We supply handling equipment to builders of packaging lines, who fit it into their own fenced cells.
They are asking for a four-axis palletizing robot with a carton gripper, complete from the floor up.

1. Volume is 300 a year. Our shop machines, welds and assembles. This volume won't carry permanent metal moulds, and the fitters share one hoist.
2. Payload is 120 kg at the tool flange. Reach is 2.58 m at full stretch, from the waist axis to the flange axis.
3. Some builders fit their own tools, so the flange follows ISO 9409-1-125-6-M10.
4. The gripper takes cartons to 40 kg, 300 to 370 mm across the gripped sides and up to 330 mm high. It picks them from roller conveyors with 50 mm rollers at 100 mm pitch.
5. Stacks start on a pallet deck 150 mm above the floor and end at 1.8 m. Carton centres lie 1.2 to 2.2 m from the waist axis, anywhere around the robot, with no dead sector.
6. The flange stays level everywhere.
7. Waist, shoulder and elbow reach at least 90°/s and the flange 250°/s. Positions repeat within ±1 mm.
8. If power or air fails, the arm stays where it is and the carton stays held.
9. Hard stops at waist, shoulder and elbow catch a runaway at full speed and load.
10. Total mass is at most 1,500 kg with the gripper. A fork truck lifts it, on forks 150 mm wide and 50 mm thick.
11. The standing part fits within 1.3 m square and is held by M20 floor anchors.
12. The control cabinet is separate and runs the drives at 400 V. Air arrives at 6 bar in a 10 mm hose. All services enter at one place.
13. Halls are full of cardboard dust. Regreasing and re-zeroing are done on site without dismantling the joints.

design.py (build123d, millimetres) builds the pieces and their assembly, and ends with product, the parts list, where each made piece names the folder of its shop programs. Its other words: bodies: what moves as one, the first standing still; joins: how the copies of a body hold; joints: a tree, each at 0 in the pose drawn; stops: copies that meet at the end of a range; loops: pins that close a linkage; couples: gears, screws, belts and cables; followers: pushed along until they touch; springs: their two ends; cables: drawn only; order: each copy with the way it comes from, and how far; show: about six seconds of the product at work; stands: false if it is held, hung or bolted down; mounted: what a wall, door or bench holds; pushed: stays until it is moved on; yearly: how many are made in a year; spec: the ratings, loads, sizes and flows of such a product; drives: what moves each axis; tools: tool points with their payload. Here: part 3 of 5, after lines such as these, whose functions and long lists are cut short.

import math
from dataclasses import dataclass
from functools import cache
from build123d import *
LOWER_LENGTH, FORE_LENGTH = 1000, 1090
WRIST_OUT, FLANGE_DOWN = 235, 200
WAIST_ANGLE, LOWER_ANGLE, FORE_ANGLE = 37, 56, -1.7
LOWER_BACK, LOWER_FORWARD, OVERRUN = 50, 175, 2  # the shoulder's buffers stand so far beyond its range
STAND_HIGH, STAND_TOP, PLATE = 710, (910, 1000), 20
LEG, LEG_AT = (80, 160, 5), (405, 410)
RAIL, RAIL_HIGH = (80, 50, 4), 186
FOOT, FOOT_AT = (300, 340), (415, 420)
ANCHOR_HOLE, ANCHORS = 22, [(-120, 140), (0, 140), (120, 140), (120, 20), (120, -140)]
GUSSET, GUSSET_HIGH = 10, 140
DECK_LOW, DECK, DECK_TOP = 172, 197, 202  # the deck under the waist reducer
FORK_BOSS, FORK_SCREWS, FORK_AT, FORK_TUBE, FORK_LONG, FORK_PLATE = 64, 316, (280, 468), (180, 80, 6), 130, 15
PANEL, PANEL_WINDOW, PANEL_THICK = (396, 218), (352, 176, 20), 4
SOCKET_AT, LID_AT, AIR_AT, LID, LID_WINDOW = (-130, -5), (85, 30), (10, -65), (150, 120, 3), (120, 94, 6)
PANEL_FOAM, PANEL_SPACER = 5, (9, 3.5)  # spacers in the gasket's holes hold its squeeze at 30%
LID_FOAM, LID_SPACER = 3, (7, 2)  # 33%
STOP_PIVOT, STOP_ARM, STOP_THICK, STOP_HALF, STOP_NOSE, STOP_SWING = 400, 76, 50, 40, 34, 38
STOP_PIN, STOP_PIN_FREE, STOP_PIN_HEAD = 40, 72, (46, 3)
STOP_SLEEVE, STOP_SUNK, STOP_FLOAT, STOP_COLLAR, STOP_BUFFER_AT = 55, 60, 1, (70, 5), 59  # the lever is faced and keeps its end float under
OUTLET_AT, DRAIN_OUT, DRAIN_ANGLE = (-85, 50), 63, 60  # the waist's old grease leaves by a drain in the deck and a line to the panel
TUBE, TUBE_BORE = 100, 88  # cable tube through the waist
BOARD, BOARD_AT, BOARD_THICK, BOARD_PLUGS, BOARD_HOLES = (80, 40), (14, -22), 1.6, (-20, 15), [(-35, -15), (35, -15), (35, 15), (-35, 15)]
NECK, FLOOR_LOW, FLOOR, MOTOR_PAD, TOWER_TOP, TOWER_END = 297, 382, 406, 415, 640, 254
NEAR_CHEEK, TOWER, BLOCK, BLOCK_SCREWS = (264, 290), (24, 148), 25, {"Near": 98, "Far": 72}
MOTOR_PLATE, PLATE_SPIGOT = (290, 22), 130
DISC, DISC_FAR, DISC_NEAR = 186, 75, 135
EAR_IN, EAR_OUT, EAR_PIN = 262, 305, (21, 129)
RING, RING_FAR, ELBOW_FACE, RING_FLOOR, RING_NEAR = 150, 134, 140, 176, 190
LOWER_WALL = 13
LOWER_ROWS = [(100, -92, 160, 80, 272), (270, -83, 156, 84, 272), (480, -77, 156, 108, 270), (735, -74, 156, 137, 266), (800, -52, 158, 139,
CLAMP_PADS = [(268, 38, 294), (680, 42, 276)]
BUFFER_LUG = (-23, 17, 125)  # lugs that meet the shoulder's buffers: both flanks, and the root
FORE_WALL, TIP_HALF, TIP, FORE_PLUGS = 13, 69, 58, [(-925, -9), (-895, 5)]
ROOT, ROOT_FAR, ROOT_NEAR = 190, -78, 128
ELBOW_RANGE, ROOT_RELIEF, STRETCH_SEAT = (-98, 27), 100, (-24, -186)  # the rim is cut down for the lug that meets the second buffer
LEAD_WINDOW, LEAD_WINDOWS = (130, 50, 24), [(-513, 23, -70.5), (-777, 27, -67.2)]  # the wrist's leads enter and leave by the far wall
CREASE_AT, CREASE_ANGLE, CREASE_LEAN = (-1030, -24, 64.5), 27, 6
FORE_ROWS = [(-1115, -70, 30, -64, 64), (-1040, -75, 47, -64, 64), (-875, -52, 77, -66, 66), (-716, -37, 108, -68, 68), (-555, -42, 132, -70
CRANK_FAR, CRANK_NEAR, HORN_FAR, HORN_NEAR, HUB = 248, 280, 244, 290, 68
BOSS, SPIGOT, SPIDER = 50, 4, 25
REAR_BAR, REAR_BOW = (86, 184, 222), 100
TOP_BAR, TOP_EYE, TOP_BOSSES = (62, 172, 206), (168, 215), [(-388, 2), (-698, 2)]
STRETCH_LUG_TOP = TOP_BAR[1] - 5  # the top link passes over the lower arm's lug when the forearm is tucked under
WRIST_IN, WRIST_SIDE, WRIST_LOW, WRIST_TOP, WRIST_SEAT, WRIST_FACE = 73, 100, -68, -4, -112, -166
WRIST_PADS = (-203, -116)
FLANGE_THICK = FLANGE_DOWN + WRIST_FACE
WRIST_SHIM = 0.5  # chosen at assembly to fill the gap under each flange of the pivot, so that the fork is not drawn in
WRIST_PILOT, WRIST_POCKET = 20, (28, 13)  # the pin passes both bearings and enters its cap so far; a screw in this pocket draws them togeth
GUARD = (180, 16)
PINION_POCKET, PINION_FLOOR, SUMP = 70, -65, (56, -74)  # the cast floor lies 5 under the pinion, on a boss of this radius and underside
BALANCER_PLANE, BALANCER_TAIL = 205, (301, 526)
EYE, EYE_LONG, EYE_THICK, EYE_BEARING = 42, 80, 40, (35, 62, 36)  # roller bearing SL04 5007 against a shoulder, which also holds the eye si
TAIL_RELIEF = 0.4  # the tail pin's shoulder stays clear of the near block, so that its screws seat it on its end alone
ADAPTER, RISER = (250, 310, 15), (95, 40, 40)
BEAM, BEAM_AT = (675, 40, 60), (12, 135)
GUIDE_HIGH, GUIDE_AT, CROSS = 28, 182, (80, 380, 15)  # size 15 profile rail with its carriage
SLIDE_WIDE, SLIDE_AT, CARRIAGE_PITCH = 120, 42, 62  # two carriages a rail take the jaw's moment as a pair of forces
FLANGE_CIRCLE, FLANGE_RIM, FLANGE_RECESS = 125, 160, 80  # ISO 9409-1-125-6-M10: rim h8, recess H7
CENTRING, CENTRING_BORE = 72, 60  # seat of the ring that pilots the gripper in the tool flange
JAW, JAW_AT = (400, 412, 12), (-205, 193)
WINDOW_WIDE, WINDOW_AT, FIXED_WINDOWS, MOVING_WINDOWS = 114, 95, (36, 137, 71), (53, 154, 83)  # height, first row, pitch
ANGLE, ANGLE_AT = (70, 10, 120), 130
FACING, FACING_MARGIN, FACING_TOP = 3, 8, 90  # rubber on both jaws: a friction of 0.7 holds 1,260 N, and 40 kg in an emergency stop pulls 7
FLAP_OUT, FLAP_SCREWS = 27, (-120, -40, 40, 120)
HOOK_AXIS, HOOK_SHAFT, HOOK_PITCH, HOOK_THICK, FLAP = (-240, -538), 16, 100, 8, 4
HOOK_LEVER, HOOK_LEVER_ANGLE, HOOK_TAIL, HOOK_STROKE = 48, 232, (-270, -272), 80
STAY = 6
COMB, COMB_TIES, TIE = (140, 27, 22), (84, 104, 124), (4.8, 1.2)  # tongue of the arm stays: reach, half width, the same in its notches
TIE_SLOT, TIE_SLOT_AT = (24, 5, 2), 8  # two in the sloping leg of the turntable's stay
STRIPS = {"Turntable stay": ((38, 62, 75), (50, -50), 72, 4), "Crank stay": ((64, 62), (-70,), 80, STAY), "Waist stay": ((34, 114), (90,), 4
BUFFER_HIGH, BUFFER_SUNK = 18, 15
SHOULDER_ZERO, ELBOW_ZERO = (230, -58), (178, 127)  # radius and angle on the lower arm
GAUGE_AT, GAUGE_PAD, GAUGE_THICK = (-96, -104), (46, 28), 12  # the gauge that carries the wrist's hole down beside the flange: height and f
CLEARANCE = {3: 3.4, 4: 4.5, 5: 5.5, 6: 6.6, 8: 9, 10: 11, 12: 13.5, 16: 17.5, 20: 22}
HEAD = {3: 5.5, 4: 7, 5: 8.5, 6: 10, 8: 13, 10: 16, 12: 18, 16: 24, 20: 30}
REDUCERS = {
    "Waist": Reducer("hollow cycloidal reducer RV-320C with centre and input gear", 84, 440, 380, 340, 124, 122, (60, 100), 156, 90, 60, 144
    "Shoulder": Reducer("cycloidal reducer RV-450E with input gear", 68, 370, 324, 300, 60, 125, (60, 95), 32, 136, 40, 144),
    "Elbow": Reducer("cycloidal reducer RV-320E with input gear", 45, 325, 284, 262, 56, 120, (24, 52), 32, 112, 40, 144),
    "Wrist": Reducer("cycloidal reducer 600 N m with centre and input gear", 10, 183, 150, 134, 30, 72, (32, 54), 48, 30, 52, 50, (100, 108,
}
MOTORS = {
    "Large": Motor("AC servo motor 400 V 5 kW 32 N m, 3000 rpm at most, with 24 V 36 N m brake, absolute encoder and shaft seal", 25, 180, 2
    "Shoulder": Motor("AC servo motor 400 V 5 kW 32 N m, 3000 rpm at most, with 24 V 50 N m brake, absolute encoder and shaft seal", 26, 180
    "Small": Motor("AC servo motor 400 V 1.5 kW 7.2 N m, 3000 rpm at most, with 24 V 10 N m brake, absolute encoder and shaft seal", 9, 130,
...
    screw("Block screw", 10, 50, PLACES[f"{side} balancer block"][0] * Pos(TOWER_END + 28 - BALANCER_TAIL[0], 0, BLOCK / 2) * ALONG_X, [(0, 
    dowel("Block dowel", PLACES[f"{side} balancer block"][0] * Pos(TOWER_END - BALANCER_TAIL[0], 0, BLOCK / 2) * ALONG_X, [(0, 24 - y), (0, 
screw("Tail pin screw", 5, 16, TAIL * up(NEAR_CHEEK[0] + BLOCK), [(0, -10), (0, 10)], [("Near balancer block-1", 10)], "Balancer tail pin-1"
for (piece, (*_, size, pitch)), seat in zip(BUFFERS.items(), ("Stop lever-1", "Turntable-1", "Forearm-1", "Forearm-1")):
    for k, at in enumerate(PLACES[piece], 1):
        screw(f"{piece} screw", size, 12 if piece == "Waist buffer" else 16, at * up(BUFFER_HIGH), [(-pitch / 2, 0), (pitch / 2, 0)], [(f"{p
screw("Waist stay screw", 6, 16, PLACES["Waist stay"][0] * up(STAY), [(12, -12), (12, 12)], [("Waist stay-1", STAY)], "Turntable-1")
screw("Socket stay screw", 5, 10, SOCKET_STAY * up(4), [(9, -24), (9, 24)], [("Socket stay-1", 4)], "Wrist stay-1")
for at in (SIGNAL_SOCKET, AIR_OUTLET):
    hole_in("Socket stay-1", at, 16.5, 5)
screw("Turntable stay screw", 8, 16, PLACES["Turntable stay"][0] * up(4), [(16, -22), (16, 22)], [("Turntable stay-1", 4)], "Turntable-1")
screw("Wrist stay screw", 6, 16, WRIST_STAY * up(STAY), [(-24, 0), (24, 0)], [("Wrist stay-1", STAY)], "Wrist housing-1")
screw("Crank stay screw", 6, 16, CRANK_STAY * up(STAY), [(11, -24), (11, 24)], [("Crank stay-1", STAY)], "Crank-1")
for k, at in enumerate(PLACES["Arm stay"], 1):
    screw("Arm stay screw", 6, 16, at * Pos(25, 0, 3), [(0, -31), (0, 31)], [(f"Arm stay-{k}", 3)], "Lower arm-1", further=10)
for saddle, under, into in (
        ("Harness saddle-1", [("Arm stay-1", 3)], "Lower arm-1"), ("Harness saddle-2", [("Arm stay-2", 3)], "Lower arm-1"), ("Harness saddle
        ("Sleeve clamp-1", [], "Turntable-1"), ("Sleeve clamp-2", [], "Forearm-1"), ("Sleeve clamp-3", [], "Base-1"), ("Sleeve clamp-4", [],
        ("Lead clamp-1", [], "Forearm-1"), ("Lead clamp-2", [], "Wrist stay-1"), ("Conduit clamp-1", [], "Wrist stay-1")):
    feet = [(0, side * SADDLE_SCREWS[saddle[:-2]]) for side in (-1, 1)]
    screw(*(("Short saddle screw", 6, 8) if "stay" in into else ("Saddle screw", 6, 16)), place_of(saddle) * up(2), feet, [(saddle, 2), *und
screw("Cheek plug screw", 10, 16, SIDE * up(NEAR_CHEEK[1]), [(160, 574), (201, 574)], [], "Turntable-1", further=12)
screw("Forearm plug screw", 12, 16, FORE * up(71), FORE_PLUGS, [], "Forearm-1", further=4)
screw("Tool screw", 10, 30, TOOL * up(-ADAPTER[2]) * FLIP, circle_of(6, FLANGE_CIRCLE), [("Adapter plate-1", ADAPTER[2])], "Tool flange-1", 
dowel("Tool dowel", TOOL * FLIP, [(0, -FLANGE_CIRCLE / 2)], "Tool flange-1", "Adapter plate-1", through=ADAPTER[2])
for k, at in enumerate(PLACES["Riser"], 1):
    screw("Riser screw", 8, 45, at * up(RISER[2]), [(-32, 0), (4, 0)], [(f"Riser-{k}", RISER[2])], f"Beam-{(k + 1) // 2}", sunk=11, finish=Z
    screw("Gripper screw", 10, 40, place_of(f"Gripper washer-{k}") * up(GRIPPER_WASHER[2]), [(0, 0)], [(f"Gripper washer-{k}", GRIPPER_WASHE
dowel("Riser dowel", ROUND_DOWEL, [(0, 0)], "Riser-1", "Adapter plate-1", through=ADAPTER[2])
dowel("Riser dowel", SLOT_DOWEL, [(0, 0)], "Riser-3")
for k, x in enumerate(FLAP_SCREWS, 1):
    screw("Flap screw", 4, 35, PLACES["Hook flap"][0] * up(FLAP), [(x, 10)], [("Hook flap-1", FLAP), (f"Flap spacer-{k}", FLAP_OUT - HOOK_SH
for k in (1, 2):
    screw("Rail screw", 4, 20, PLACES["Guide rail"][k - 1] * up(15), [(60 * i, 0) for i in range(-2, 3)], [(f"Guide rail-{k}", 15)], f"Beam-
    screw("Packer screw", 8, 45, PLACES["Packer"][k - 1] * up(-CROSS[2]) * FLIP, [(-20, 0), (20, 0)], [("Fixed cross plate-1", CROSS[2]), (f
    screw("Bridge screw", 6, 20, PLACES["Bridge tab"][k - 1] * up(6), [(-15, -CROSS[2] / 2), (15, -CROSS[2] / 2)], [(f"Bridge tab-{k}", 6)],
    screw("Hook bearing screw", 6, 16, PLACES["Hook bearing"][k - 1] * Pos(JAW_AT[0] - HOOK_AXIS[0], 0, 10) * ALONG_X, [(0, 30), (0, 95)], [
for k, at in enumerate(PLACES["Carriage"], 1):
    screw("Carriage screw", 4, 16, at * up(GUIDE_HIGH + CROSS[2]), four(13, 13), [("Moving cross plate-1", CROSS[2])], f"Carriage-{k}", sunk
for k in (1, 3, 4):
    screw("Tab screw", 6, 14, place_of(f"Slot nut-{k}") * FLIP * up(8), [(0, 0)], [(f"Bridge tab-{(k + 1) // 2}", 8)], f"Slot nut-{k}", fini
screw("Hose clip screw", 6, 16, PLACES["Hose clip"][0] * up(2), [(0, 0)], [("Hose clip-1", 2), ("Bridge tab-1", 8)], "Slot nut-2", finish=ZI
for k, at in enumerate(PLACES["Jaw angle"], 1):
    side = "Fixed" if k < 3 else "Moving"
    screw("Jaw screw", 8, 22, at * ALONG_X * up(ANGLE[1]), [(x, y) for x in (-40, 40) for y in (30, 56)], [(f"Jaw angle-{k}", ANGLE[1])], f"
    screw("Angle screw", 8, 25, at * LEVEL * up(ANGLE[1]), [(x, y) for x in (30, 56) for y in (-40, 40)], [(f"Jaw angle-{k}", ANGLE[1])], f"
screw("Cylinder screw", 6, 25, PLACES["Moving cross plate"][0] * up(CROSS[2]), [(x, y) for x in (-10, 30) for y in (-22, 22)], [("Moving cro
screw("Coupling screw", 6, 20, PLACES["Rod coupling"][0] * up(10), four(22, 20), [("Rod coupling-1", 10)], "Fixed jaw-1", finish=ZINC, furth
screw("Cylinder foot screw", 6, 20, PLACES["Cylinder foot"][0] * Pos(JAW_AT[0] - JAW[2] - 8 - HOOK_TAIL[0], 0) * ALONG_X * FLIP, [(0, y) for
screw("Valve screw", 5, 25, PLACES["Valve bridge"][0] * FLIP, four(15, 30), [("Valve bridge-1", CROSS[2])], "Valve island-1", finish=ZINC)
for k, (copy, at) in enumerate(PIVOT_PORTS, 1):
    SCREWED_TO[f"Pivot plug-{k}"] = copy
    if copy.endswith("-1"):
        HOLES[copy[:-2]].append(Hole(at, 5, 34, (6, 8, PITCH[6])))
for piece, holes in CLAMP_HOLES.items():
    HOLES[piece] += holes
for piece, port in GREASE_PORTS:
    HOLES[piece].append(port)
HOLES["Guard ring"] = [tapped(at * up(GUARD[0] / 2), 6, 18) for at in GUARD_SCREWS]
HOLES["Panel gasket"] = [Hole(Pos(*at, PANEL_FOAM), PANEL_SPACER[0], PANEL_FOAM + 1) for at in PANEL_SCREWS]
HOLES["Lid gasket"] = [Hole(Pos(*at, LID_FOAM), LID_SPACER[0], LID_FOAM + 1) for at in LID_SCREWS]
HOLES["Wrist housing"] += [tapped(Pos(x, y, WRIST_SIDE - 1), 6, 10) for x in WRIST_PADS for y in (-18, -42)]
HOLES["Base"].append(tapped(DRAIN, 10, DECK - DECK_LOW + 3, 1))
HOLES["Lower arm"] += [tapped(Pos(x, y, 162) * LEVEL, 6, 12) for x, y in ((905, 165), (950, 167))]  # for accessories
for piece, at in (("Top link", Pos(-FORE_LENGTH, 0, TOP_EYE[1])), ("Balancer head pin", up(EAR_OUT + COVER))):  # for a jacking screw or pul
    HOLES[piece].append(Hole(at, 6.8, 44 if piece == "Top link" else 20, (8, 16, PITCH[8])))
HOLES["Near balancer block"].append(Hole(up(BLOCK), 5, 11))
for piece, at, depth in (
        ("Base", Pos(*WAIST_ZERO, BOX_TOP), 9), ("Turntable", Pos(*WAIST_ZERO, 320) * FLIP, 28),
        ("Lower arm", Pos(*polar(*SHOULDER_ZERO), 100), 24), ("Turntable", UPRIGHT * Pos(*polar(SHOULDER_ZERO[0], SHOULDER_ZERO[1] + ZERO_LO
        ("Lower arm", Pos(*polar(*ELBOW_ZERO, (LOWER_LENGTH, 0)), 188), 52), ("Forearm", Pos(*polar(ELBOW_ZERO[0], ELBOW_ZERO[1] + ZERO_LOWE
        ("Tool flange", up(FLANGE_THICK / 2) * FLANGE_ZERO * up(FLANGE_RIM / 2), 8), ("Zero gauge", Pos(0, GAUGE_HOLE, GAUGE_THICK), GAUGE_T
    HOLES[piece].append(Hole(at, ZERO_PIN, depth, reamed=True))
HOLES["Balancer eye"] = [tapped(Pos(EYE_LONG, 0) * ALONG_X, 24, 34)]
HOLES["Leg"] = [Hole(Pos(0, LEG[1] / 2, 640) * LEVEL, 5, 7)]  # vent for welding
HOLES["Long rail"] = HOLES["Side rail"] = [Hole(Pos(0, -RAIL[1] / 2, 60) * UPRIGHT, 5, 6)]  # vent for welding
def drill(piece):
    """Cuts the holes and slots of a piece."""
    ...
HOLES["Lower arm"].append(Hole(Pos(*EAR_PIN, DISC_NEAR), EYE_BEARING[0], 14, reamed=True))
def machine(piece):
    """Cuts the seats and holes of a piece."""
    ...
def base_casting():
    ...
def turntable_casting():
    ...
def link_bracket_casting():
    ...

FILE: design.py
@cache
def lower_arm_casting():
    head = [(-62, 204, 26), (-84, 112, 150), (-48, 12, 200), (40, -72, 200), (176, -116, 40), (330, -52, 30), (330, 128, 30), (186, 166, 80), (113, 218, 26)]
    ear = [(-13, 184, 20), (-43, 124, 80), (-16, 55, 150), (45, -14, 150), (125, -58, 40), (186, -46, 16), (166, 100, 16), (150, 138, 30), (99, 186, 20)]
    fork = [(-260, 176), (50, 190, 50), (182, -125), (182, -260), (-260, -260)]
    with BuildPart() as part:
        add(limb(LOWER_ROWS, (40, 0.21), (24, 0.14)))
        add(Solid.make_loft([outline(head, 4, 118), outline(head, 0, 150), outline(head, 3, 236), outline(ear, 0, EAR_OUT - 3)], ruled=True))
        cut(limb(LOWER_ROWS[:5], (40, 0.21), (24, 0.14), LOWER_WALL) & prism([(84, 190), (210, -125), (790, -125), (790, 190)], 0, 300))
        cut(prism(fork, DISC_NEAR - 2, EAR_IN))
        add(boss(DISC, DISC_FAR, DISC_NEAR, edge=5))
        add(boss(50, EAR_OUT - 8, EAR_OUT, EAR_PIN))
        # pocket and window of the ear, slot in the bridge
        cut(slab([(122, 140, 12), (158, 50, 120), (158, -48, 14), (84, -32, 100), (6, 44, 10), (84, 62, 60)], EAR_OUT, EAR_OUT - 20, 4, draft=12))
        cut(prism([(100, 84, 8), (126, -30, 10), (84, -20, 60), (22, 36, 6), (76, 50, 50)], EAR_IN - 1, EAR_OUT))
        cut(LEVEL * prism(rect(20, 95, -212, -176, 17), 150, 240))
        # elbow ring, with the pad for the zeroing pin
        add(boss(RING, RING_FAR, RING_NEAR, (LOWER_LENGTH, 0), 4))
        cut(boss(62, RING_FAR - 1, ELBOW_FACE + 6, (LOWER_LENGTH, 0), 3), boss(42, RING_NEAR + 1, RING_FLOOR - 4, (LOWER_LENGTH, 0), 3))
        add(slab([(850, 100), (860, 163, 10), (1010, 170, 10), (1040, 120)], 141, 182, 4, parting=150))
        add(slab([(876, 130, 5), (870, 150, 5), (988, 164, 5), (991, 144, 5)], 178, 188, 2))
        # lugs that meet the buffers
        for at in BUFFER_LUGS:
            lug = Solid.make_loft([outline(rect(*BUFFER_LUG[:2], BUFFER_HIGH - 1, back, 8), z=z) for back, z in ((50, -10), (102, BUFFER_LUG[2]))], ruled=True)
            add(lug.moved(at))
        stretched, face = Pos(LOWER_LENGTH, 0) * spin(FORE_ANGLE + ELBOW_RANGE[0] - OVERRUN - LOWER_ANGLE), STRETCH_SEAT[0] - BUFFER_HIGH + 1
        add(slab([(face, -161, 5), (face, -192, 5), (-92, -173, 5), (-78, -147, 5)], ROOT_RELIEF + 3, STRETCH_LUG_TOP, 4, parting=130).moved(stretched))
        add(slab([(-30, -135), (face - 3, -186, 5), (-87, -170, 5), (-100, -98)], RING_FAR + 1, STRETCH_LUG_TOP - 1, 4, parting=156).moved(stretched))
        add(slab(rect(-25, 26, -14, 14, 8), 47, 0, 4).moved(ELBOW_PAD))
        # tab for the zeroing pin
        add(slab(rect(DISC - 10, SHOULDER_ZERO[0] + 14, -14, 14, 12), DISC_FAR + 5, 100, 3, parting=90).moved(spin(SHOULDER_ZERO[1])))
        for x, y, z in CLAMP_PADS:
            add(slab(centred(84, 84, 12), 262, z, 2).moved(Pos(x, y)))
        # core holes
        cut(rod(68, 60, 300, (471, 42)), rod(26, 200, 300, (752, -24)), rod(68, 60, 200, (660, 42)), rod(68, 60, 200, (300, 42)))
    return blended(part.part, 6, (680, 84, 267), (200, 86, 95), (790, 53, 152))


@cache
def forearm_casting():
    with BuildPart() as part:
        add(limb(FORE_ROWS, (24, 0.16), (24, 0.16)))
        cut(limb(FORE_ROWS, (24, 0.16), (24, 0.16), FORE_WALL) & block(-1030, -150, -300, 300, -200, 200))
        # both sides lean in above a crease that rises from the tip
        crease = block(-120, 300, -40, 100, 0, 20).moved(Pos(*CREASE_AT) * spin(CREASE_ANGLE) * Rot(-CREASE_LEAN, 0, 0))
        cut(crease, crease.mirror(Plane.XY))
        add(boss(ROOT, ROOT_FAR, ROOT_NEAR, (4, 0), 6, parting=ROOT_RELIEF - 2))
        add(boss(TIP, -TIP_HALF, TIP_HALF, (-FORE_LENGTH, 0), parting=0))
        add(slab([(-50, -160), (-30, -212, 8), (18, -212, 8), (60, -160)], 70, ROOT_NEAR - 1, 4, parting=96))
        cut(prism([(STRETCH_SEAT[0], 84), polar(200, 106), (-198, 198, 190), (-198, -220, 150), (STRETCH_SEAT[0], -220)], ROOT_RELIEF, ROOT_NEAR + 1))
        # bracket of the buffer, pads for accessories and for the harness
        add(slab([(-290, 8, 5), (-199, 8), (-203, 28, 5), (-214, 82, 8)], 84, ROOT_NEAR, 2))
        cut(slab([(-250, 28, 4), (-218, 28, 4), (-222, 60, 4)], ROOT_NEAR + 1, 102))
        add(slab(centred(66, 32, 15), 58, 71, 2).moved(Pos(-910, -2) * spin(25)))
        add(slab(centred(40, 88, 10), -64, -78, 2).moved(Pos(-215, 60) * spin(55)))
        add(slab(centred(24, 66, 6), -20, 0, 2).moved(TIP_PAD))
        # windows, and holes in the underside
        cut(prism([(-734, 12, 20), (-602, 10, 28), (-602, 74, 28), (-734, 52, 20)], 20, 100), *(prism(centred(*LEAD_WINDOW), -30, 10).moved(at) for at in FAR_WINDOWS))
        cut(*(LEVEL * rod(42, -100, -15, (x, 0)) for x in (-1000, -900, -800)))
        # gear room, and the core between the wrist bearings
        cut(turned([(0, ROOT_FAR + 30), (125, ROOT_FAR + 30, 10), (140, ROOT_FAR + 18, 10), (168, ROOT_FAR + 18, 10), (170, 36, 10), (ELBOW.spigot / 2, ROOT_NEAR - 80), (0, ROOT_NEAR - 80)]))
        add([boss(18, ROOT_FAR + 20, ROOT_FAR + 44, at, 4) for at in circle_of(4, LARGE.circle, 45)])
        cut(rod(58, -TIP_HALF - 1, TIP_HALF + 1, (-FORE_LENGTH, 0)))
    return blended(part.part, 3, (-1115, -51, -30), (-234, 8, 94), (0, -ROOT, 110), (-917, 12, 65), (-1030, 35, 0))


@cache
def crank_casting():
    parting = (CRANK_FAR + CRANK_NEAR) / 2
    web = [(-362, 216), (-190, 122, 500), (-40, -58, 40), (40, -48, 40), (180, 74, 400), (380, 150), (356, 238), (40, 152, 900), (-200, 196, 600), (-330, 252)]
    pocket = [(-276, 184, 9), (-180, 132, 400), (-92, 34, 10), (-52, 80, 60), (60, 84, 60), (90, 18, 10), (172, 90, 400), (306, 142, 10), (294, 208, 10), (40, 138, 700), (-200, 181, 300), (-258, 206, 9)]
    with BuildPart() as part:
        add(slab(web, CRANK_FAR, CRANK_NEAR, 4, parting))
        cut(slab(pocket, CRANK_NEAR + 1, CRANK_NEAR - 8, 3, draft=15), slab(pocket, CRANK_FAR - 1, CRANK_FAR + 8, 3, draft=15))
        add(boss(HUB, CRANK_FOOT + CRANK_PIVOT.mouth, CRANK_FOOT + CRANK_PIVOT.end, parting=parting))
        for horn in (HORN_FRONT, HORN_REAR):
            add(boss(BOSS, HORN_FAR, HORN_NEAR, horn, 3, parting))
            cut(boss(10, HORN_FAR - 1, HORN_FAR + 11, horn, 2))
        slot = [(-92, 78, 15), (-20, 112, 110), (46, 78, 15), (62, 106, 15), (-20, 146, 140), (-106, 106, 15)]
        cut(slab(slot, CRANK_FAR - 1, CRANK_NEAR + 1, parting=parting, draft=-4))
        add(slab(rect(-2, 24, -37, 37, 6), CRANK_FAR + 5, CRANK_NEAR + 4, parting=parting).moved(STAY_PAD))
    return blended(part.part, 3, (325, 178, CRANK_FAR), (-313, 217, CRANK_FAR))


def bowed(x0, x1, half, corner=0):
    """A band along the rear link's bow."""
    radius = (LOWER_LENGTH ** 2 / 4 + REAR_BOW ** 2) / (2 * REAR_BOW)
    centre = (LOWER_LENGTH / 2, radius - REAR_BOW)
    a, b = (math.degrees(math.asin((x - centre[0]) / radius)) - 90 for x in (x0, x1))
    side = lambda r, p, q: [(*polar(r, p, centre), corner), (*polar(r / math.cos(math.radians(b - a) / 2), (a + b) / 2, centre), r * (0.95 - 2.2 * corner / (x1 - x0))), (*polar(r, q, centre), corner)]
    return side(radius + half, a, b) + side(radius - half, b, a)


@cache
def rear_link_casting():
    width, far, near = REAR_BAR
    parting = (far + near) / 2
    with BuildPart() as part:
        add(slab(bowed(0, LOWER_LENGTH, width / 2), far, near, 5, parting))
        for x in (0, LOWER_LENGTH):
            add(boss(BOSS, LINK_FAR, LINK_NEAR, (x, 0), parting=parting))
        for span in ((100, 458), (542, 900)):
            cut(slab(bowed(*span, 30, 28), near + 1, near - 10, 4, draft=12), slab(bowed(*span, 30, 28), far - 1, far + 10, 4, draft=12))
        add(boss(22, near - 2, near + 3, (LOWER_LENGTH / 2, -REAR_BOW), 1.5))
        for x, turn in ((72, -20), (LOWER_LENGTH - 72, 20)):
            add(slab(centred(30, 66, 14), near - 2, near + 3, 1.5).moved(Pos(x, -31) * spin(turn)))
    return blended(part.part, 6, *((x, -25, z) for x in (42, LOWER_LENGTH - 42) for z in (far, near)))


@cache
def top_link_casting():
    width, far, near = TOP_BAR
    parting = (far + near) / 2
    with BuildPart() as part:
        add(slab(rect(-FORE_LENGTH, 0, -width / 2, width / 2), far, near, 4, parting))
        add(boss(BOSS, LINK_FAR, LINK_NEAR, parting=parting))
        add(boss(BOSS, *TOP_EYE, (-FORE_LENGTH, 0), 3, parting))
        for span in ((-984, -722), (-674, -412), (-364, -102)):
            cut(slab(rect(*span, -21, 21, 20), near + 1, near - 9, 4, draft=12), slab(rect(*span, -21, 21, 20), far - 1, far + 9, 4, draft=12))
        for at in TOP_BOSSES:
            add(boss(16, near - 2, near + 3, at, 1.5))
        for x in (-80, -1008):
            add(slab(centred(30, 50, 14), near - 2, near + 3, 1.5).moved(Pos(x, 0)))
    return blended(part.part, 6, (-BOSS, 0, far))


@cache
def wrist_housing_casting():
    side = WRIST_SIDE - 4
    with BuildPart() as part:
        # gear box, with the seats of motor and reducer
        add(LEVEL * slab([(-84, -side + 1, 8), (-84, side - 1, 8), (-190, side - 1, 40), (-215, 130, 30), (-358, 130, 30), (-344, -side + 1, 70)], WRIST_LOW, WRIST_TOP - 5, 6, parting=WRIST_TOP - 20))
        add(LEVEL * boss(HAND.outer / 2 + 1, WRIST_LOW + 4, WRIST_SEAT, (-WRIST_OUT, 0)))
        add(LEVEL * Pos(*WRIST_MOTOR) * slab(centred(130, 130, 16), WRIST_TOP - 10, WRIST_TOP))
        # strut with its window, far cheek, bosses of the pivot
        strut = [(0, -62), (-60, WRIST_LOW + 1, 60), (-268, WRIST_LOW + 1), (-268, 120), (-340, 205), (-350, 280), (-300, 262, 40), (-165, 108, 380), (0, 56)]
        add(slab(strut, WRIST_IN + 1, side, 4, parting=84))
        cut(prism([(-211, -3, 5), (-122, -3), (-122, 28, 3), (-90, 28, 3), (-152, 58, 150), (-198, 92, 6), (-211, 88, 5)], 60, 110))
        cut(slab(rect(-114, -86, -2, 22, 6), side + 1, side - 10, 3))
        add(slab([(0, -60), (-60, WRIST_LOW + 1, 60), (-150, WRIST_LOW + 1), (-150, -14), (0, 56)], -side, -WRIST_IN - 1, 4, parting=-84))
        for way in (1, -1):
            add(boss(63, way * WRIST_IN, way * WRIST_SIDE))
        # curved wall round the motor, flaring into the horn
        wall = lambda front, y: LEVEL * outline([(-240, -side + 0.5), (-240, -side + 18), (front + 17, -side + 18, 66), (front + 15, -12, 6), (front, -12, 6), (front + 2, -side + 0.5, 80)], z=y, soft=True)
        add(Solid.make_loft([wall(-345, -30), wall(-357, 90), wall(-348, 215)]) - prism([(-200, 130), (-200, 230), (-300, 230)], 0, 120))
        add(boss(BOSS, *HORN_BOSS, HORN_FRONT, parting=120))
        horn = lambda x0, x1, near, y: LEVEL * outline(rect(x0, x1, -near, -HORN_BOSS[0] - 2, 3), z=y)
        add(Solid.make_loft([horn(-268, -250, side - 1, 105), horn(-345, -262, 128, 195), horn(-370, -304, 158, 250)], ruled=True))
        cut(rod(2 * BOSS + 6, 0, HORN_BOSS[0], HORN_FRONT))
        for x in WRIST_PADS:
            add(slab(centred(22, 46, 10), side - 3, side + 3, 1.5).moved(Pos(x, -30)))
        add(slab(centred(70, 30, 8), -124, -133).moved(Pos(-296, -40)))
        # gear room
        cut(LEVEL * slab([(-162, -78, 12), (-162, 78, 12), (-198, 78, 40), (-223, 112, 14), (-340, 112, 14), (-329, -78, 54)], WRIST_LOW + 13, WRIST_TOP - 28, 6))
        cut(LEVEL * rod(140, WRIST_SEAT - 1, -36, (-WRIST_OUT, 0)), LEVEL * slab(rect(-150, -100, -68, 68, 14), WRIST_TOP, WRIST_LOW + 14, 6))
        add(blended(part.part, 3, (-296, -55, -129), (-257, 155, side), (-162, -55, 0)), mode=Mode.REPLACE)
        # the pinion's pocket and the sump under it, pad of the zero gauge, boss of the centre gear's bearing
        add(LEVEL * (boss(SUMP[0], WRIST_LOW + 4, SUMP[1], WRIST_MOTOR, 3) - rod(150, WRIST_SEAT, 0, (-WRIST_OUT, 0))))
        cut(LEVEL * rod(PINION_POCKET, PINION_FLOOR, WRIST_TOP + 1, WRIST_MOTOR))
        add(slab(rect(-GAUGE_PAD[0] / 2 - 2, GAUGE_PAD[0] / 2 + 2, -GAUGE_PAD[1] / 2 - 1.5, 34, 5), -20, -4).moved(GAUGE))
        add(slab(centred(*GAUGE_PAD, 4), -6, 0).moved(GAUGE))
        add(LEVEL * boss(HAND.bearing[1] / 2 + 10, WRIST_TOP - 24, WRIST_FACE + HAND.upper_bearing, (-WRIST_OUT, 0), 2))
    return part.part.solid()


def machined(piece, casting):
    with BuildPart() as part:
        add(casting)
        machine(piece)
    return part.part


def make_base():
    return machined("Base", base_casting())


def make_turntable():
    return machined("Turntable", turntable_casting())


def make_link_bracket():
    return machined("Link bracket", link_bracket_casting())


def make_lower_arm():
    return machined("Lower arm", lower_arm_casting())


def make_forearm():
    return machined("Forearm", forearm_casting())


def make_crank():
    return machined("Crank", crank_casting())


def make_rear_link():
    return machined("Rear link", rear_link_casting())


def make_top_link():
    return machined("Top link", top_link_casting())


def make_wrist_housing():
    return machined("Wrist housing", wrist_housing_casting())


# ================================================================ plates and sawn lengths
def plate(piece, points, thick, windows=(), rounds=(), z=0):
    """A flat piece or a sawn length: its outline, less windows, round openings (diameter, x, y), seats and holes."""
    with BuildPart() as part:
        with BuildSketch(Plane.XY.offset(z)):
            add(Face(outline(points)))
            for window in windows:
                add(Face(outline(window)), mode=Mode.SUBTRACT)
            for diameter, *at in rounds:
                with Locations(tuple(at)):
                    Circle(diameter / 2, mode=Mode.SUBTRACT)
        extrude(amount=thick)
        machine(piece)
    return part.part


def shifted(points, x, y):
    return [(p[0] + x, p[1] + y, *p[2:]) for p in points]


def box_tube(piece, section, length):
    width, height, wall = section
    return plate(piece, centred(width, height, 2 * wall), length, [centred(width - 2 * wall, height - 2 * wall, wall)])


def gusset(piece, length, height):
    return plate(piece, [(8, 0), (length, 0), (length, 8), (8, height), (0, height), (0, 8)], GUSSET)


STAND_OUTLINE, FOOT_OUTLINE, PANEL_OUTLINE, ADAPTER_OUTLINE = centred(*STAND_TOP, 15), centred(*FOOT, 8), centred(*PANEL, 6), centred(*ADAPTER[:2], 5)
WRIST_STAY_OUTLINE = [(36, -20, 8), (36, 294, 8), (-36, 294, 8), (-36, 48, 8), (-94, 48, 8), (-94, -20, 8)]


def make_pedestal_top():
    return plate("Pedestal top", STAND_OUTLINE, PLATE)


def make_leg():
    return box_tube("Leg", LEG, STAND_HIGH - 2 * PLATE)


def make_long_rail():
    return box_tube("Long rail", RAIL, 2 * LEG_AT[0] - LEG[0])


def make_side_rail():
    return box_tube("Side rail", RAIL, 2 * LEG_AT[1] - LEG[1])


def make_foot():
    return plate("Foot", FOOT_OUTLINE, PLATE, rounds=[(ANCHOR_HOLE, *at) for at in ANCHORS])


def make_long_gusset():
    return gusset("Long gusset", 114, GUSSET_HIGH)


def make_short_gusset():
    return gusset("Short gusset", 94, GUSSET_HIGH - 20)


def make_top_gusset():
    return gusset("Top gusset", 98, 102)


def make_fork_plate():
    return plate("Fork plate", rect(-FORK_LONG / 2, FORK_LONG / 2, -178, FORK_TUBE[0] / 2, 6), FORK_PLATE)


def make_fork_pocket():
    return box_tube("Fork pocket", FORK_TUBE, FORK_LONG)


def make_panel_gasket():
    return plate("Panel gasket", PANEL_OUTLINE, PANEL_FOAM, [centred(*PANEL_WINDOW)])


def make_lid_gasket():
    return plate("Lid gasket", centred(*LID[:2], 6), LID_FOAM, [centred(*LID_WINDOW)])


def make_connector_panel():
    # the narrow window is the cut-out for a size 24B heavy-duty connector
    return plate("Connector panel", PANEL_OUTLINE, PANEL_THICK, [shifted(centred(36, 112, 3), *SOCKET_AT), shifted(centred(*LID_WINDOW), *LID_AT)], [(16.5, *AIR_AT), (16.5, *OUTLET_AT)])


def make_battery_lid():
    return plate("Battery lid", centred(*LID[:2], 6), LID[2])


def make_battery_board():
    return plate("Battery board", centred(*BOARD), BOARD_THICK)


def make_stop_lever():
    nose = -STOP_ARM - STOP_NOSE
    return plate("Stop lever", [(nose, -STOP_HALF, 16), (STOP_HALF, -STOP_HALF, STOP_HALF - 2), (STOP_HALF, STOP_HALF, STOP_HALF - 2), (nose, STOP_HALF, 16)], STOP_THICK)


def make_crank_spider():
    legs = [(*polar(r, leg + a), corner) for leg in (60, 180, 300) for r, a, corner in ((131, -12, 12), (131, 12, 12), (46, 34, 20), (46, 86, 20))]
    return plate("Crank spider", legs, SPIDER)


def make_balancer_eye():
    return plate("Balancer eye", [(EYE_LONG, -26, 3), (EYE_LONG, 26, 3), (-EYE, EYE + 9, EYE), (-EYE, -EYE - 9, EYE)], EYE_THICK, z=-EYE_BEARING[2] / 2)


def balancer_block(side):
    x, y = TOWER_END - BALANCER_TAIL[0], BLOCK_SCREWS[side]
    return plate(f"{side} balancer block", [(x, -y - 17), (x + 28, -y - 17, 4), (x + 28, 18 - y, 8), (70, 0, 22), (x + 28, y - 18, 8), (x + 28, y + 17, 4), (x, y + 17)], BLOCK)


def make_near_balancer_block():
    return balancer_block("Near")


def make_far_balancer_block():
    return balancer_block("Far")


def make_arm_stay():
    reach, half, notch = COMB
    side = [(-62, -40, 5), (62, -40, 5), (62, -half, 3), *(corner for x in COMB_TIES for corner in ((x - 4, -half), (x - 4, -notch), (x + 4, -notch), (x + 4, -half))), (reach, -half, 5)]
    return plate("Arm stay", side + [(x, -y, *r) for x, y, *r in side[::-1]], 3)


def make_wrist_stay():
    return plate("Wrist stay", WRIST_STAY_OUTLINE, STAY)


def make_zero_gauge():
    x, y = GAUGE_PAD[0] / 2, GAUGE_PAD[1] / 2
    side = [(x, y, 4), (x, -y, 10), (11, GAUGE_HOLE - 11, 8)]
    return plate("Zero gauge", side + [(-u, v, r) for u, v, r in side[::-1]], GAUGE_THICK)


def make_wrist_shim():
    return revolved(rect(WRIST_SEAL[0] / 2 + 0.5, WRIST_CAP[0] / 2, 0, WRIST_SHIM), "Wrist shim")


def strip(piece):
    with BuildPart() as part:
        add(bent(*STRIPS[piece]))
        drill(piece)
    return part.part


STAY_SLOTS = [shifted(centred(*TIE_SLOT), STRIPS["Turntable stay"][0][1] / 2, side * TIE_SLOT_AT) for side in (-1, 1)]


def make_turntable_stay():
    (first, *_), (angle, _), _, thick = STRIPS["Turntable stay"]
    slope = Pos(first, 0, 2 * thick) * Rot(0, -angle, 0) * up(-2 * thick)
    with BuildPart() as part:
        add(strip("Turntable stay"))
        cut(*(prism(slot, -1, thick + 1).moved(slope) for slot in STAY_SLOTS))
    return part.part


def make_crank_stay():
    return strip("Crank stay")


def make_waist_stay():
    return strip("Waist stay")


def make_socket_stay():
    return strip("Socket stay")


def make_adapter_plate():
    return plate("Adapter plate", ADAPTER_OUTLINE, ADAPTER[2])


def make_riser():
    return plate("Riser", centred(*RISER[:2]), RISER[2])


def make_packer():
    return plate("Packer", centred(70, BEAM[1]), GUIDE_HIGH)


def beam_section():
    """A 40 x 60 profile with two 6 mm T-slots in each side, and its void."""
    x = BEAM[1] / 2
    slot = [(x, -3.3), (x - 2, -3.3), (x - 2, -6), (x - 10, -6), (x - 10, 6), (x - 2, 6), (x - 2, 3.3), (x, 3.3)]
    side = [(x - 1, -BEAM[2] / 2), (x, 1 - BEAM[2] / 2), *shifted(slot, 0, -18), *shifted(slot, 0, 18), (x, BEAM[2] / 2 - 1), (x - 1, BEAM[2] / 2)]
    return side + [(-u, -v) for u, v in side], four(15, 9)


def make_beam():
    section, void = beam_section()
    return plate("Beam", section, BEAM[0], [void])


BARS = {"Fixed cross plate": centred(*CROSS[:2]), "Moving cross plate": centred(SLIDE_WIDE, CROSS[1]), "Valve bridge": centred(50, 2 * BEAM_AT[1] + BEAM[1])}


def make_fixed_cross_plate():
    return plate("Fixed cross plate", BARS["Fixed cross plate"], CROSS[2])


def make_moving_cross_plate():
    return plate("Moving cross plate", BARS["Moving cross plate"], CROSS[2])


def make_valve_bridge():
    return plate("Valve bridge", BARS["Valve bridge"], CROSS[2])


def make_bridge_tab():
    return plate("Bridge tab", rect(-25, 25, -CROSS[2], BEAM[2], 2), 6)


def make_jaw_angle():
    leg, wall, length = ANGLE
    return plate("Jaw angle", [(0, 0), (leg, 0), (leg, wall), (wall, wall), (wall, leg), (0, leg)], length, z=-length / 2)


def jaw_windows(high, first, pitch, margin=0):
    return [shifted(centred(WINDOW_WIDE + 2 * margin, high + 2 * margin, 5), side * WINDOW_AT, -first - row * pitch) for side in (-1, 1) for row in range(3)]


def jaw(piece, points, *windows):
    return plate(piece, points, JAW[2], jaw_windows(*windows))


FACING_OUTLINE = rect(FACING_MARGIN - JAW[0] / 2, JAW[0] / 2 - FACING_MARGIN, FACING_MARGIN - JAW[1], -FACING_TOP, 6)
FACING_WINDOWS = jaw_windows(*MOVING_WINDOWS, FACING_MARGIN / 2)


def make_jaw_facing():
    return plate("Jaw facing", FACING_OUTLINE, FACING, FACING_WINDOWS)


def make_fixed_jaw_facing():
    """It ends above the hooks' notch and beside the screws of their bearings."""
    return plate("Fixed jaw facing", rect(-172, 172, FACING_MARGIN + 53 - JAW[1], -FACING_TOP, 6), FACING, jaw_windows(*FIXED_WINDOWS, FACING_MARGIN / 2))


def make_fixed_jaw():
    x, y = JAW[0] / 2, -JAW[1]
    return jaw("Fixed jaw", [(-x, 0, 2), (-x, y, 3), (-165, y, 3), (-165, y + 53, 5), (165, y + 53, 5), (165, y, 3), (x, y, 3), (x, 0, 2)], *FIXED_WINDOWS)


def make_moving_jaw():
    x, y = JAW[0] / 2, -JAW[1]
    return jaw("Moving jaw", [(-x, 0, 2), (-x, y, 3), (x, y, 3), (x, 0, 2), (70, 0, 2), (70, -70, 5), (-70, -70, 5), (-70, 0, 2)], *MOVING_WINDOWS)


HOOK_FINGER = [(FLAP_OUT, 14), (FLAP_OUT, -52, 4), (72, -55, 1), (72, -60, 1), (16, -60, 8), (16, -18, 6)]
FLAP_OUTLINE = centred(320, 46, 3)
HOOK_EYE = polar(HOOK_LEVER, HOOK_LEVER_ANGLE)

HOLES["Lever hook"] = [Hole(Pos(*HOOK_EYE, HOOK_THICK), 10, HOOK_THICK + 2, reamed=True)]
HOLES["Hook bearing"].append(Hole(up(20), 20, 22, reamed=True))


def make_hook():
    return plate("Hook", [(-17, 18, 16), *HOOK_FINGER, (-17, -17, 16)], HOOK_THICK, rounds=[(HOOK_SHAFT + 0.3, 0, 0)])


def make_lever_hook():
    return plate("Lever hook", [(-10, 18, 16), *HOOK_FINGER, (-28, -55, 10), (-47, -41, 10)], HOOK_THICK, rounds=[(HOOK_SHAFT + 0.3, 0, 0)])


def make_hook_flap():
    return plate("Hook flap", FLAP_OUTLINE, FLAP)


def make_hook_bearing():
    x = JAW_AT[0] - JAW[2] - HOOK_AXIS[0]
    return plate("Hook bearing", [(x, -20), (x, 115), (x - 12, 115, 3), (x - 12, 50, 20), (-18, 14, 18), (-18, -20, 17)], 20)


# ================================================================ turned pieces: profiles of (radius, z), from the bore at the low end round the outside
def steps(*sizes, bore=0, lead=0.6):
    """A shaft given as z, diameter, z, diameter ... z, with a lead-in at both ends."""
    side = [(d / 2, z) for z0, d, z1 in zip(sizes[::2], sizes[1::2], sizes[2::2]) for z in (z0, z1)]
    (r0, z0), (r1, z1) = side[0], side[-1]
    return [(bore / 2, z0), (r0 - lead, z0), (r0, z0 + lead), *side[1:-1], (r1, z1 - lead), (r1 - lead, z1), (bore / 2, z1)]


def eased(profile, diameter, z, length):
    """Bevels the edge of a seal's track by 4 on the diameter, to DIN 3760."""
    k = profile.index((diameter / 2, z))
    return [*profile[:k], *sorted([(diameter / 2 - 2, z), (diameter / 2, z + length)], key=lambda p: p[1]), *profile[k + 1:]]


def pin_profile(pivot):
    """Foot with the seal's track and its 20 degree lead-in, shoulder, seat of both cones, thread for a KM locknut."""
    track, end = pivot.seal[0] - 0.04, pivot.first - 3
    return eased(steps(0, track, end, pivot.bearing[0] + 9, pivot.first, pivot.bearing[0], pivot.tip, lead=1), track, end, -5.5)


def cover_profile(pivot):
    """The spigot is hollow, to clear the nut."""
    room = pivot.nut[0] / 2 + 1.5
    return [(0, 0), (room, 0), (room, -3), *steps(-3, pivot.bearing[1] - 0.06, 0, pivot.cover, COVER, lead=1)[1:]]


def cap_profile(pin):
    """Shoulder, seal track and flange as on the pin. Its socket is 1 deeper than the pin reaches, so the screw clamps cones and spacer"""
    socket, pocket = WRIST_BEARING[0] / 2, WRIST_POCKET[0] / 2
    outside = pin[pin.index((socket, CONE_BACK)) + 1:-1]
    return [
        (0, PILOT_END + 1), (socket, PILOT_END + 1), (socket, CONE_BACK + 0.6), (socket + 0.6, CONE_BACK), *outside,
        (pocket + 0.6, CAP_FACE), (pocket, CAP_FACE - 0.6), (pocket, POCKET_FLOOR), (0, POCKET_FLOOR)]


WRIST_PIN = eased(steps(-PILOT_END, WRIST_BEARING[0] - 0.03, -CONE_BACK, WRIST_BEARING[0], CONE_BACK, 49, CONE_BACK + 1, WRIST_SEAL[0] - 0.04, WRIST_SIDE + WRIST_SHIM, WRIST_CAP[0], CAP_FACE, lead=1), WRIST_SEAL[0] - 0.04, CONE_BACK + 1, 3.5)
PROFILES = {
    **{f"{kind} pin": pin_profile(pivot) for kind, pivot in PIVOTS.items()},
    **{f"{kind} cover": cover_profile(pivot) for kind, pivot in PIVOTS.items()},
    **{f"{kind} spacer": steps(0, pivot.bearing[0] + 8, pivot.gap, bore=pivot.bearing[0] + 0.2) for kind, pivot in PIVOTS.items()},  # lapped at assembly for 0.03 of preload
    "Wrist pin": WRIST_PIN,
    "Wrist cap": cap_profile(WRIST_PIN),
    "Wrist spacer": steps(WRIST_BEARING[2] - CONE_BACK, WRIST_BEARING[0] + 8, CONE_BACK - WRIST_BEARING[2], bore=WRIST_BEARING[0] + 0.2),  # lapped likewise
    "Balancer head pin": steps(DISC_NEAR - 12, EYE_BEARING[0] - 0.02, EYE_NEAR + EYE_SPACER, 49.96, EAR_OUT, 94, EAR_OUT + COVER, lead=1),  # plain between its supports: a spacer brings its shoulder to the ear
    "Balancer tail pin": steps(TOWER[1] - 14, EYE_BEARING[0] - 0.02, EYE_NEAR, 42, NEAR_CHEEK[0] - TAIL_RELIEF, EYE_BEARING[0] - 0.02, NEAR_CHEEK[0] + 15, lead=1),
    "Balancer spacer": steps(0, 42, EYE_SPACER, bore=EYE_BEARING[0] + 0.2),
    "Head spacer": steps(0, 42, EYE_FAR - DISC_NEAR, bore=EYE_BEARING[0] + 0.2),  # faced at assembly to suit the cast disc
    "Centring ring": steps(0, CENTRING + 0.06, ADAPTER[2], FLANGE_RECESS - 0.04, ADAPTER[2] + 7, bore=CENTRING_BORE),
    "Cable tube": steps(-6, TUBE + 8, 0, TUBE + 0.09, DECK - DECK_LOW, TUBE - 0.06, FLOOR + 6 - DECK_LOW, bore=TUBE_BORE, lead=1),
    "Motor plate": steps(-6, PLATE_SPIGOT - PILOT_PLAY, 0, MOTOR_PLATE[0], MOTOR_PLATE[1], bore=LARGE.spigot, lead=1),
    "Guard ring": steps(0, *GUARD, bore=HAND.spigot + 0.2, lead=1),
    "Tool flange": [
        (0, 8), (FLANGE_RECESS / 2, 8), (FLANGE_RECESS / 2, 0.6), (FLANGE_RECESS / 2 + 0.6, 0), *steps(0, FLANGE_RIM, FLANGE_THICK + 3, lead=1)[1:-1],
        (HAND.hub / 2 + 0.6, FLANGE_THICK + 3), (HAND.hub / 2, FLANGE_THICK + 2.4), (HAND.hub / 2, FLANGE_THICK), (0, FLANGE_THICK)],
    "Stop sleeve": steps(-STOP_SUNK, STOP_SLEEVE - 0.08, STOP_THICK + STOP_FLOAT, STOP_COLLAR[0], STOP_TOP, bore=CLEARANCE[12]),
    "Stop pin": steps(-STOP_PIN_HEAD[1], STOP_PIN_HEAD[0], 0, STOP_PIN + 0.07, STOP_THICK, STOP_PIN - 0.1, STOP_THICK + STOP_PIN_FREE, lead=1),  # pressed in from below, so it has no notch where it folds
    "Hook shaft": steps(-198, HOOK_SHAFT, -193.65, 12, -192.3, HOOK_SHAFT, 192.3, 12, 193.65, HOOK_SHAFT, 198),
}
del HOLES["Stop sleeve"]


def revolved(profile, piece=None):
    with BuildPart() as part:
        with BuildSketch(Plane.XZ):
            add(Face(outline(profile)))
        revolve(axis=Axis.Z)
        drill(piece)
    return part.part


def make_link_pin():
    return revolved(PROFILES["Link pin"], "Link pin")


def make_crank_pin():
    return revolved(PROFILES["Crank pin"], "Crank pin")


def make_link_spacer():
    return revolved(PROFILES["Link spacer"], "Link spacer")


def make_crank_spacer():
    return revolved(PROFILES["Crank spacer"], "Crank spacer")


def make_link_cover():
    return revolved(PROFILES["Link cover"], "Link cover")


def make_crank_cover():
    return revolved(PROFILES["Crank cover"], "Crank cover")


def make_wrist_pin():
    return revolved(PROFILES["Wrist pin"], "Wrist pin")


def make_wrist_cap():
    return revolved(PROFILES["Wrist cap"], "Wrist cap")


def make_wrist_spacer():
    return revolved(PROFILES["Wrist spacer"], "Wrist spacer")


def make_balancer_head_pin():
    return revolved(PROFILES["Balancer head pin"], "Balancer head pin")


def make_balancer_tail_pin():
    return revolved(PROFILES["Balancer tail pin"], "Balancer tail pin")


def make_balancer_spacer():
    return revolved(PROFILES["Balancer spacer"], "Balancer spacer")


def make_head_spacer():
    return revolved(PROFILES["Head spacer"], "Head spacer")


def make_centring_ring():
    return revolved(PROFILES["Centring ring"], "Centring ring")


def make_cable_tube():
    return revolved(PROFILES["Cable tube"], "Cable tube")


def make_motor_plate():
    with BuildPart() as part:
        add(revolved(PROFILES["Motor plate"], "Motor plate"))
        cut(face_groove(SHOULDER.gland))
    return part.part


def make_guard_ring():
    return revolved(PROFILES["Guard ring"], "Guard ring")


def make_tool_flange():
    return revolved(PROFILES["Tool flange"], "Tool flange")


def make_stop_sleeve():
    return revolved(PROFILES["Stop sleeve"], "Stop sleeve")


def make_stop_pin():
    return revolved(PROFILES["Stop pin"], "Stop pin")


def make_hook_shaft():
    return revolved(PROFILES["Hook shaft"], "Hook shaft")


# ================================================================ bought units, to their catalogue sizes
def unit(solids, less=(), piece=None):
    """A bought piece: plain bodies, less others and its holes."""
    with BuildPart() as part:
        add(solids)
        if less:
            cut(*less)
        drill(piece)
    return part.part


def groove_root(r):
    return r.spigot - 2 * GROOVE[1]


def o_ring(diameter, z=GROOVE[1] - CORD / 2):
    return unit([Solid.make_torus(diameter / 2, CORD / 2).moved(up(z))])


def make_case_o_ring(axis):
    r = REDUCERS[axis]
    return o_ring(groove_root(r) + CORD, r.flange[1] + 8)


def make_carrier_o_ring(axis):
    return o_ring(REDUCERS[axis].gland)


def make_motor_plate_o_ring():
    return o_ring(SHOULDER.gland)


def make_reducer_case(axis):
    """The case with its ring of pins."""
    r = REDUCERS[axis]
    seat, pins = r.hub / 2 + r.step, r.hub / 2 - 2
    body, flange = (r.spigot - PILOT_PLAY) / 2, r.outer / 2
    shell = [(seat, r.lip), (body, r.lip), (body, r.flange[0]), (flange, r.flange[0]), (flange, r.flange[1]), (body, r.flange[1]), (body, r.length - 1), (body - 1, r.length), (seat, r.length), (seat, r.back), (pins, r.back), (pins, r.front), (seat, r.front)]
    groove = ring(groove_root(r), r.outer, -GROOVE[0] / 2, GROOVE[0] / 2).moved(up(r.flange[1] + 8))
    return unit([turned(shell), *(rod(r.pin, r.front + 1, r.back - 1, at) for at in circle_of(r.pins, 2 * pins, 180 / r.pins))], [groove], f"{axis} reducer case")


def journal(r):
    return round((r.hub - r.bore) / 6)


def make_reducer_carrier(axis):
    """Two plates and the three posts between them."""
    r = REDUCERS[axis]
    hub, seat = r.hub - PILOT_PLAY, r.hub - 2 * r.step - 0.06
    plates = [turned(steps(0, hub, r.front - r.race - 0.03, seat, r.front, bore=r.bore)), turned(steps(r.back, seat, r.back + r.race + 0.03, hub, r.planets - 1, bore=r.bore))]
    posts = [rod(journal(r), r.front - 1, r.back + 1, at) for at in circle_of(3, 2 * r.cranks)]
    centre_seat = [rod(r.bearing[1], r.lower_bearing, r.length)] if r.wheel else []
    return unit(plates + posts, [face_groove(r.gland), *centre_seat, *(rod(journal(r), r.front - r.race, r.length, at) for at in circle_of(3, 2 * r.cranks, 60))], f"{axis} reducer carrier")


def make_main_bearing(axis):
    r = REDUCERS[axis]
    return revolved(rect(r.hub / 2 - r.step, r.hub / 2 + r.step, 0, r.race))


def make_lip_seal(bore, outer, width, z=0):
    a, b = bore / 2, outer / 2
    return revolved(shifted([(a, 0), (b, 0), (b, width), (b - 1, width), (b - 1, width / 3), (a + 1, width / 3), (a + 1, width), (a, width)], 0, z))


def make_reducer_seal(axis):
    r = REDUCERS[axis]
    return make_lip_seal(r.hub - 0.6, r.hub + 2 * r.step, r.lip - 1, r.lip)


def make_cycloid_disc(axis):
    """The lobes stop short of the pins"""
    r = REDUCERS[axis]
    tip = r.hub / 2 - 2.4 - r.pin / 2
    lobes = [(*polar(tip - k % 2 * r.pin * 0.8, 180 * k / (r.pins - 1)), r.pin) for k in range(2 * r.pins - 2)]
    return plate(None, lobes, (r.back - r.front) / 2 - 1.5, rounds=[(r.bore + 8, 0, 0), *((journal(r) + 7, *at) for at in circle_of(6, 2 * r.cranks))], z=0.5)


def make_crankshaft(axis):
    """Two eccentrics, and the planet wheel at its pitch diameter."""
    r = REDUCERS[axis]
    middle = (r.front + r.back) / 2
    return unit([rod(journal(r), r.front - r.race, r.planets + 2), rod(journal(r) + 4, r.front, middle, (1.5, 0)), rod(journal(r) + 4, middle, r.back, (-1.5, 0)), rod(r.planet - 0.6, r.planets + 1, r.length - 1)])


def make_centre_gear(axis):
    r = REDUCERS[axis]
    (wheel, low, high), (bore, _, wide) = r.wheel, r.bearing
    return revolved(steps(r.lower_bearing, bore - 0.04, r.planets - 0.95, bore + 5, r.planets + 0.7, r.sun, low, wheel - 0.6, high, bore + 4, r.upper_bearing, bore, r.upper_bearing + wide, bore=(TUBE + 6) * (r is WAIST)))


def make_centre_bearing(axis):
    bore, outer, wide = REDUCERS[axis].bearing
    return revolved(rect(bore / 2, outer / 2, 0, wide))


def make_gear_bearing_inner(axis):
    """Inner ring with the balls."""
    bore, outer, wide = REDUCERS[axis].bearing
    return revolved(steps(0, bore + 6, wide / 4, outer - 5, 0.75 * wide, bore + 6, wide, bore=bore, lead=0.3))


def make_gear_bearing_outer(axis):
    _, outer, wide = REDUCERS[axis].bearing
    return unit([ring(outer - 7, outer, 0, wide)], [rod(outer - 4.94, wide / 4 - 0.05, 0.75 * wide + 0.05)])


def key_bar(m, top):
    return block(m.shaft[0] / 2 - m.key[1] * 0.6, m.shaft[0] / 2 + m.key[1] * 0.4, -m.key[0] / 2, m.key[0] / 2, 5 - m.shaft[1], top)


def make_input_gear(axis):
    size, pinion, reach = INPUTS[axis]
    m = MOTORS[size]
    sleeve = m.shaft[0] + (10 if m is SMALL else 13)
    teeth = 26 - reach
    return unit([rod(sleeve, teeth, -10), rod(pinion, -reach, teeth)], [rod(m.shaft[0], -m.shaft[1], 0), key_bar(m, 0), rod(12, -reach - 12, -m.shaft[1] - 8)], f"{axis} input gear")


def motor_section(m):
    half, notch = m.square / 2, m.circle / 2 / math.sqrt(2) - HEAD[m.screw] / 2 - 2
    quarter = [(half, notch, 4), (notch, notch, 8), (notch, half, 4)]
    return [(*polar(math.hypot(x, y), math.degrees(math.atan2(y, x)) + turn), r) for turn in (0, 90, 180, 270) for x, y, r in quarter]


def motor_socket(m, z):
    return rod(23, m.square / 2 - 3, m.square / 2 + 14).moved(up(z) * ALONG_X)


def make_motor_housing(size):
    m = MOTORS[size]
    room, (race, wide) = 0.82 * m.square, m.bearing
    inside = steps(-5, m.shaft[0] + MOTOR_SEAL[0], MOTOR_SEAL[1] - 3, m.shaft[0] + 1, 4, race, 4 + wide, room, m.wall, race, m.wall + wide, room, m.body + 1)
    return unit([prism(centred(m.square, m.square, 14), 0, m.flange), prism(motor_section(m), m.flange, m.body), rod(m.spigot - PILOT_PLAY, -3, 0), motor_socket(m, m.wall)], [turned(inside), face_groove(m.spigot + 8)], f"{size} motor housing")


def make_motor_cap(size):
    m = MOTORS[size]
    return unit([prism(motor_section(m), m.body, m.body + 36), boss(0.4 * m.square, m.body + 36, m.length, edge=6), motor_socket(m, m.body + 20)], [rod(0.72 * m.square, m.body, m.length - 4)])


def make_motor_stator(size):
    """Laminations and the winding's heads."""
    m = MOTORS[size]
    return revolved(steps(24, 0.72 * m.square, 38, 0.82 * m.square, m.wall - 18, 0.72 * m.square, m.wall - 4, bore=m.square / 2 + 1.4, lead=4))


def make_motor_rotor(size):
    """Keyed shaft, magnet stack, brake disc and the encoder's stub."""
    m = MOTORS[size]
    shaft, brake = m.shaft[0], m.wall + m.bearing[1]
    profile = steps(-m.shaft[1], shaft, 4.03 + m.bearing[1], shaft + 7, 38, m.square / 2, m.wall - 18, shaft + 7, m.wall - 0.03, shaft, brake + 8, 0.6 * m.square, brake + 13, shaft - 6, m.body, 9, m.body + 24)
    return unit([turned(profile)], [key_bar(m, -14)], f"{size} motor rotor")


def make_motor_brake(size):
    m = MOTORS[size]
    z = m.wall + m.bearing[1]
    return unit([ring(m.shaft[0] + 14, 0.82 * m.square, z, m.body)], [rod(0.6 * m.square + 4, z + 7.7, z + 13.3)])


def make_motor_encoder(size):
    m = MOTORS[size]
    return unit([rod(70, m.body, m.body + 6), rod(56, m.body + 6, m.body + 40)], [rod(9.4, m.body, m.body + 26), rod(m.shaft[0], m.body, m.body + 2)])


def make_motor_bearing(size):
    m = MOTORS[size]
    return revolved(rect(m.shaft[0] / 2 + 0.02, m.bearing[0] / 2, 0, m.bearing[1]))


def make_motor_seal(size):
    shaft = MOTORS[size].shaft[0]
    return make_lip_seal(shaft, shaft + MOTOR_SEAL[0], MOTOR_SEAL[1])


def make_motor_key(size):
    return unit([key_bar(MOTORS[size], -14)])


def make_motor_o_ring(size):
    return o_ring(MOTORS[size].spigot + 8)


def make_motor_plug():
    """A keyed M23 angle plug; its cable leaves along -Y."""
    return unit([rod(28, -10, 12), rod(22, 12, 26), prism(centred(28, 28, 6), 24, 54), LEVEL * rod(22, -45, 0, (0, -39))], [rod(23, -10, 0)])


def make_cone(bore, outer, width):
    """Inner ring and rollers of a taper roller bearing, its back face on Z = 0."""
    return revolved([(bore / 2, 0), (outer / 2 - 2.53, 0), (outer / 2 - 6.53, width), (bore / 2, width)])


def make_cup(bore, outer, width):
    return revolved([(outer / 2 - 2.5, 0), (outer / 2, 0), (outer / 2, width), (outer / 2 - 6.5, width)])


def make_locknut(pivot):
    outer, high = pivot.nut
    return unit([turned(steps(0, outer - 8, 1.5, outer, high, bore=pivot.bearing[0]))], [block(outer / 2 - 2.5, outer, -3, 3, 0, high).moved(spin(90 * k)) for k in range(4)])
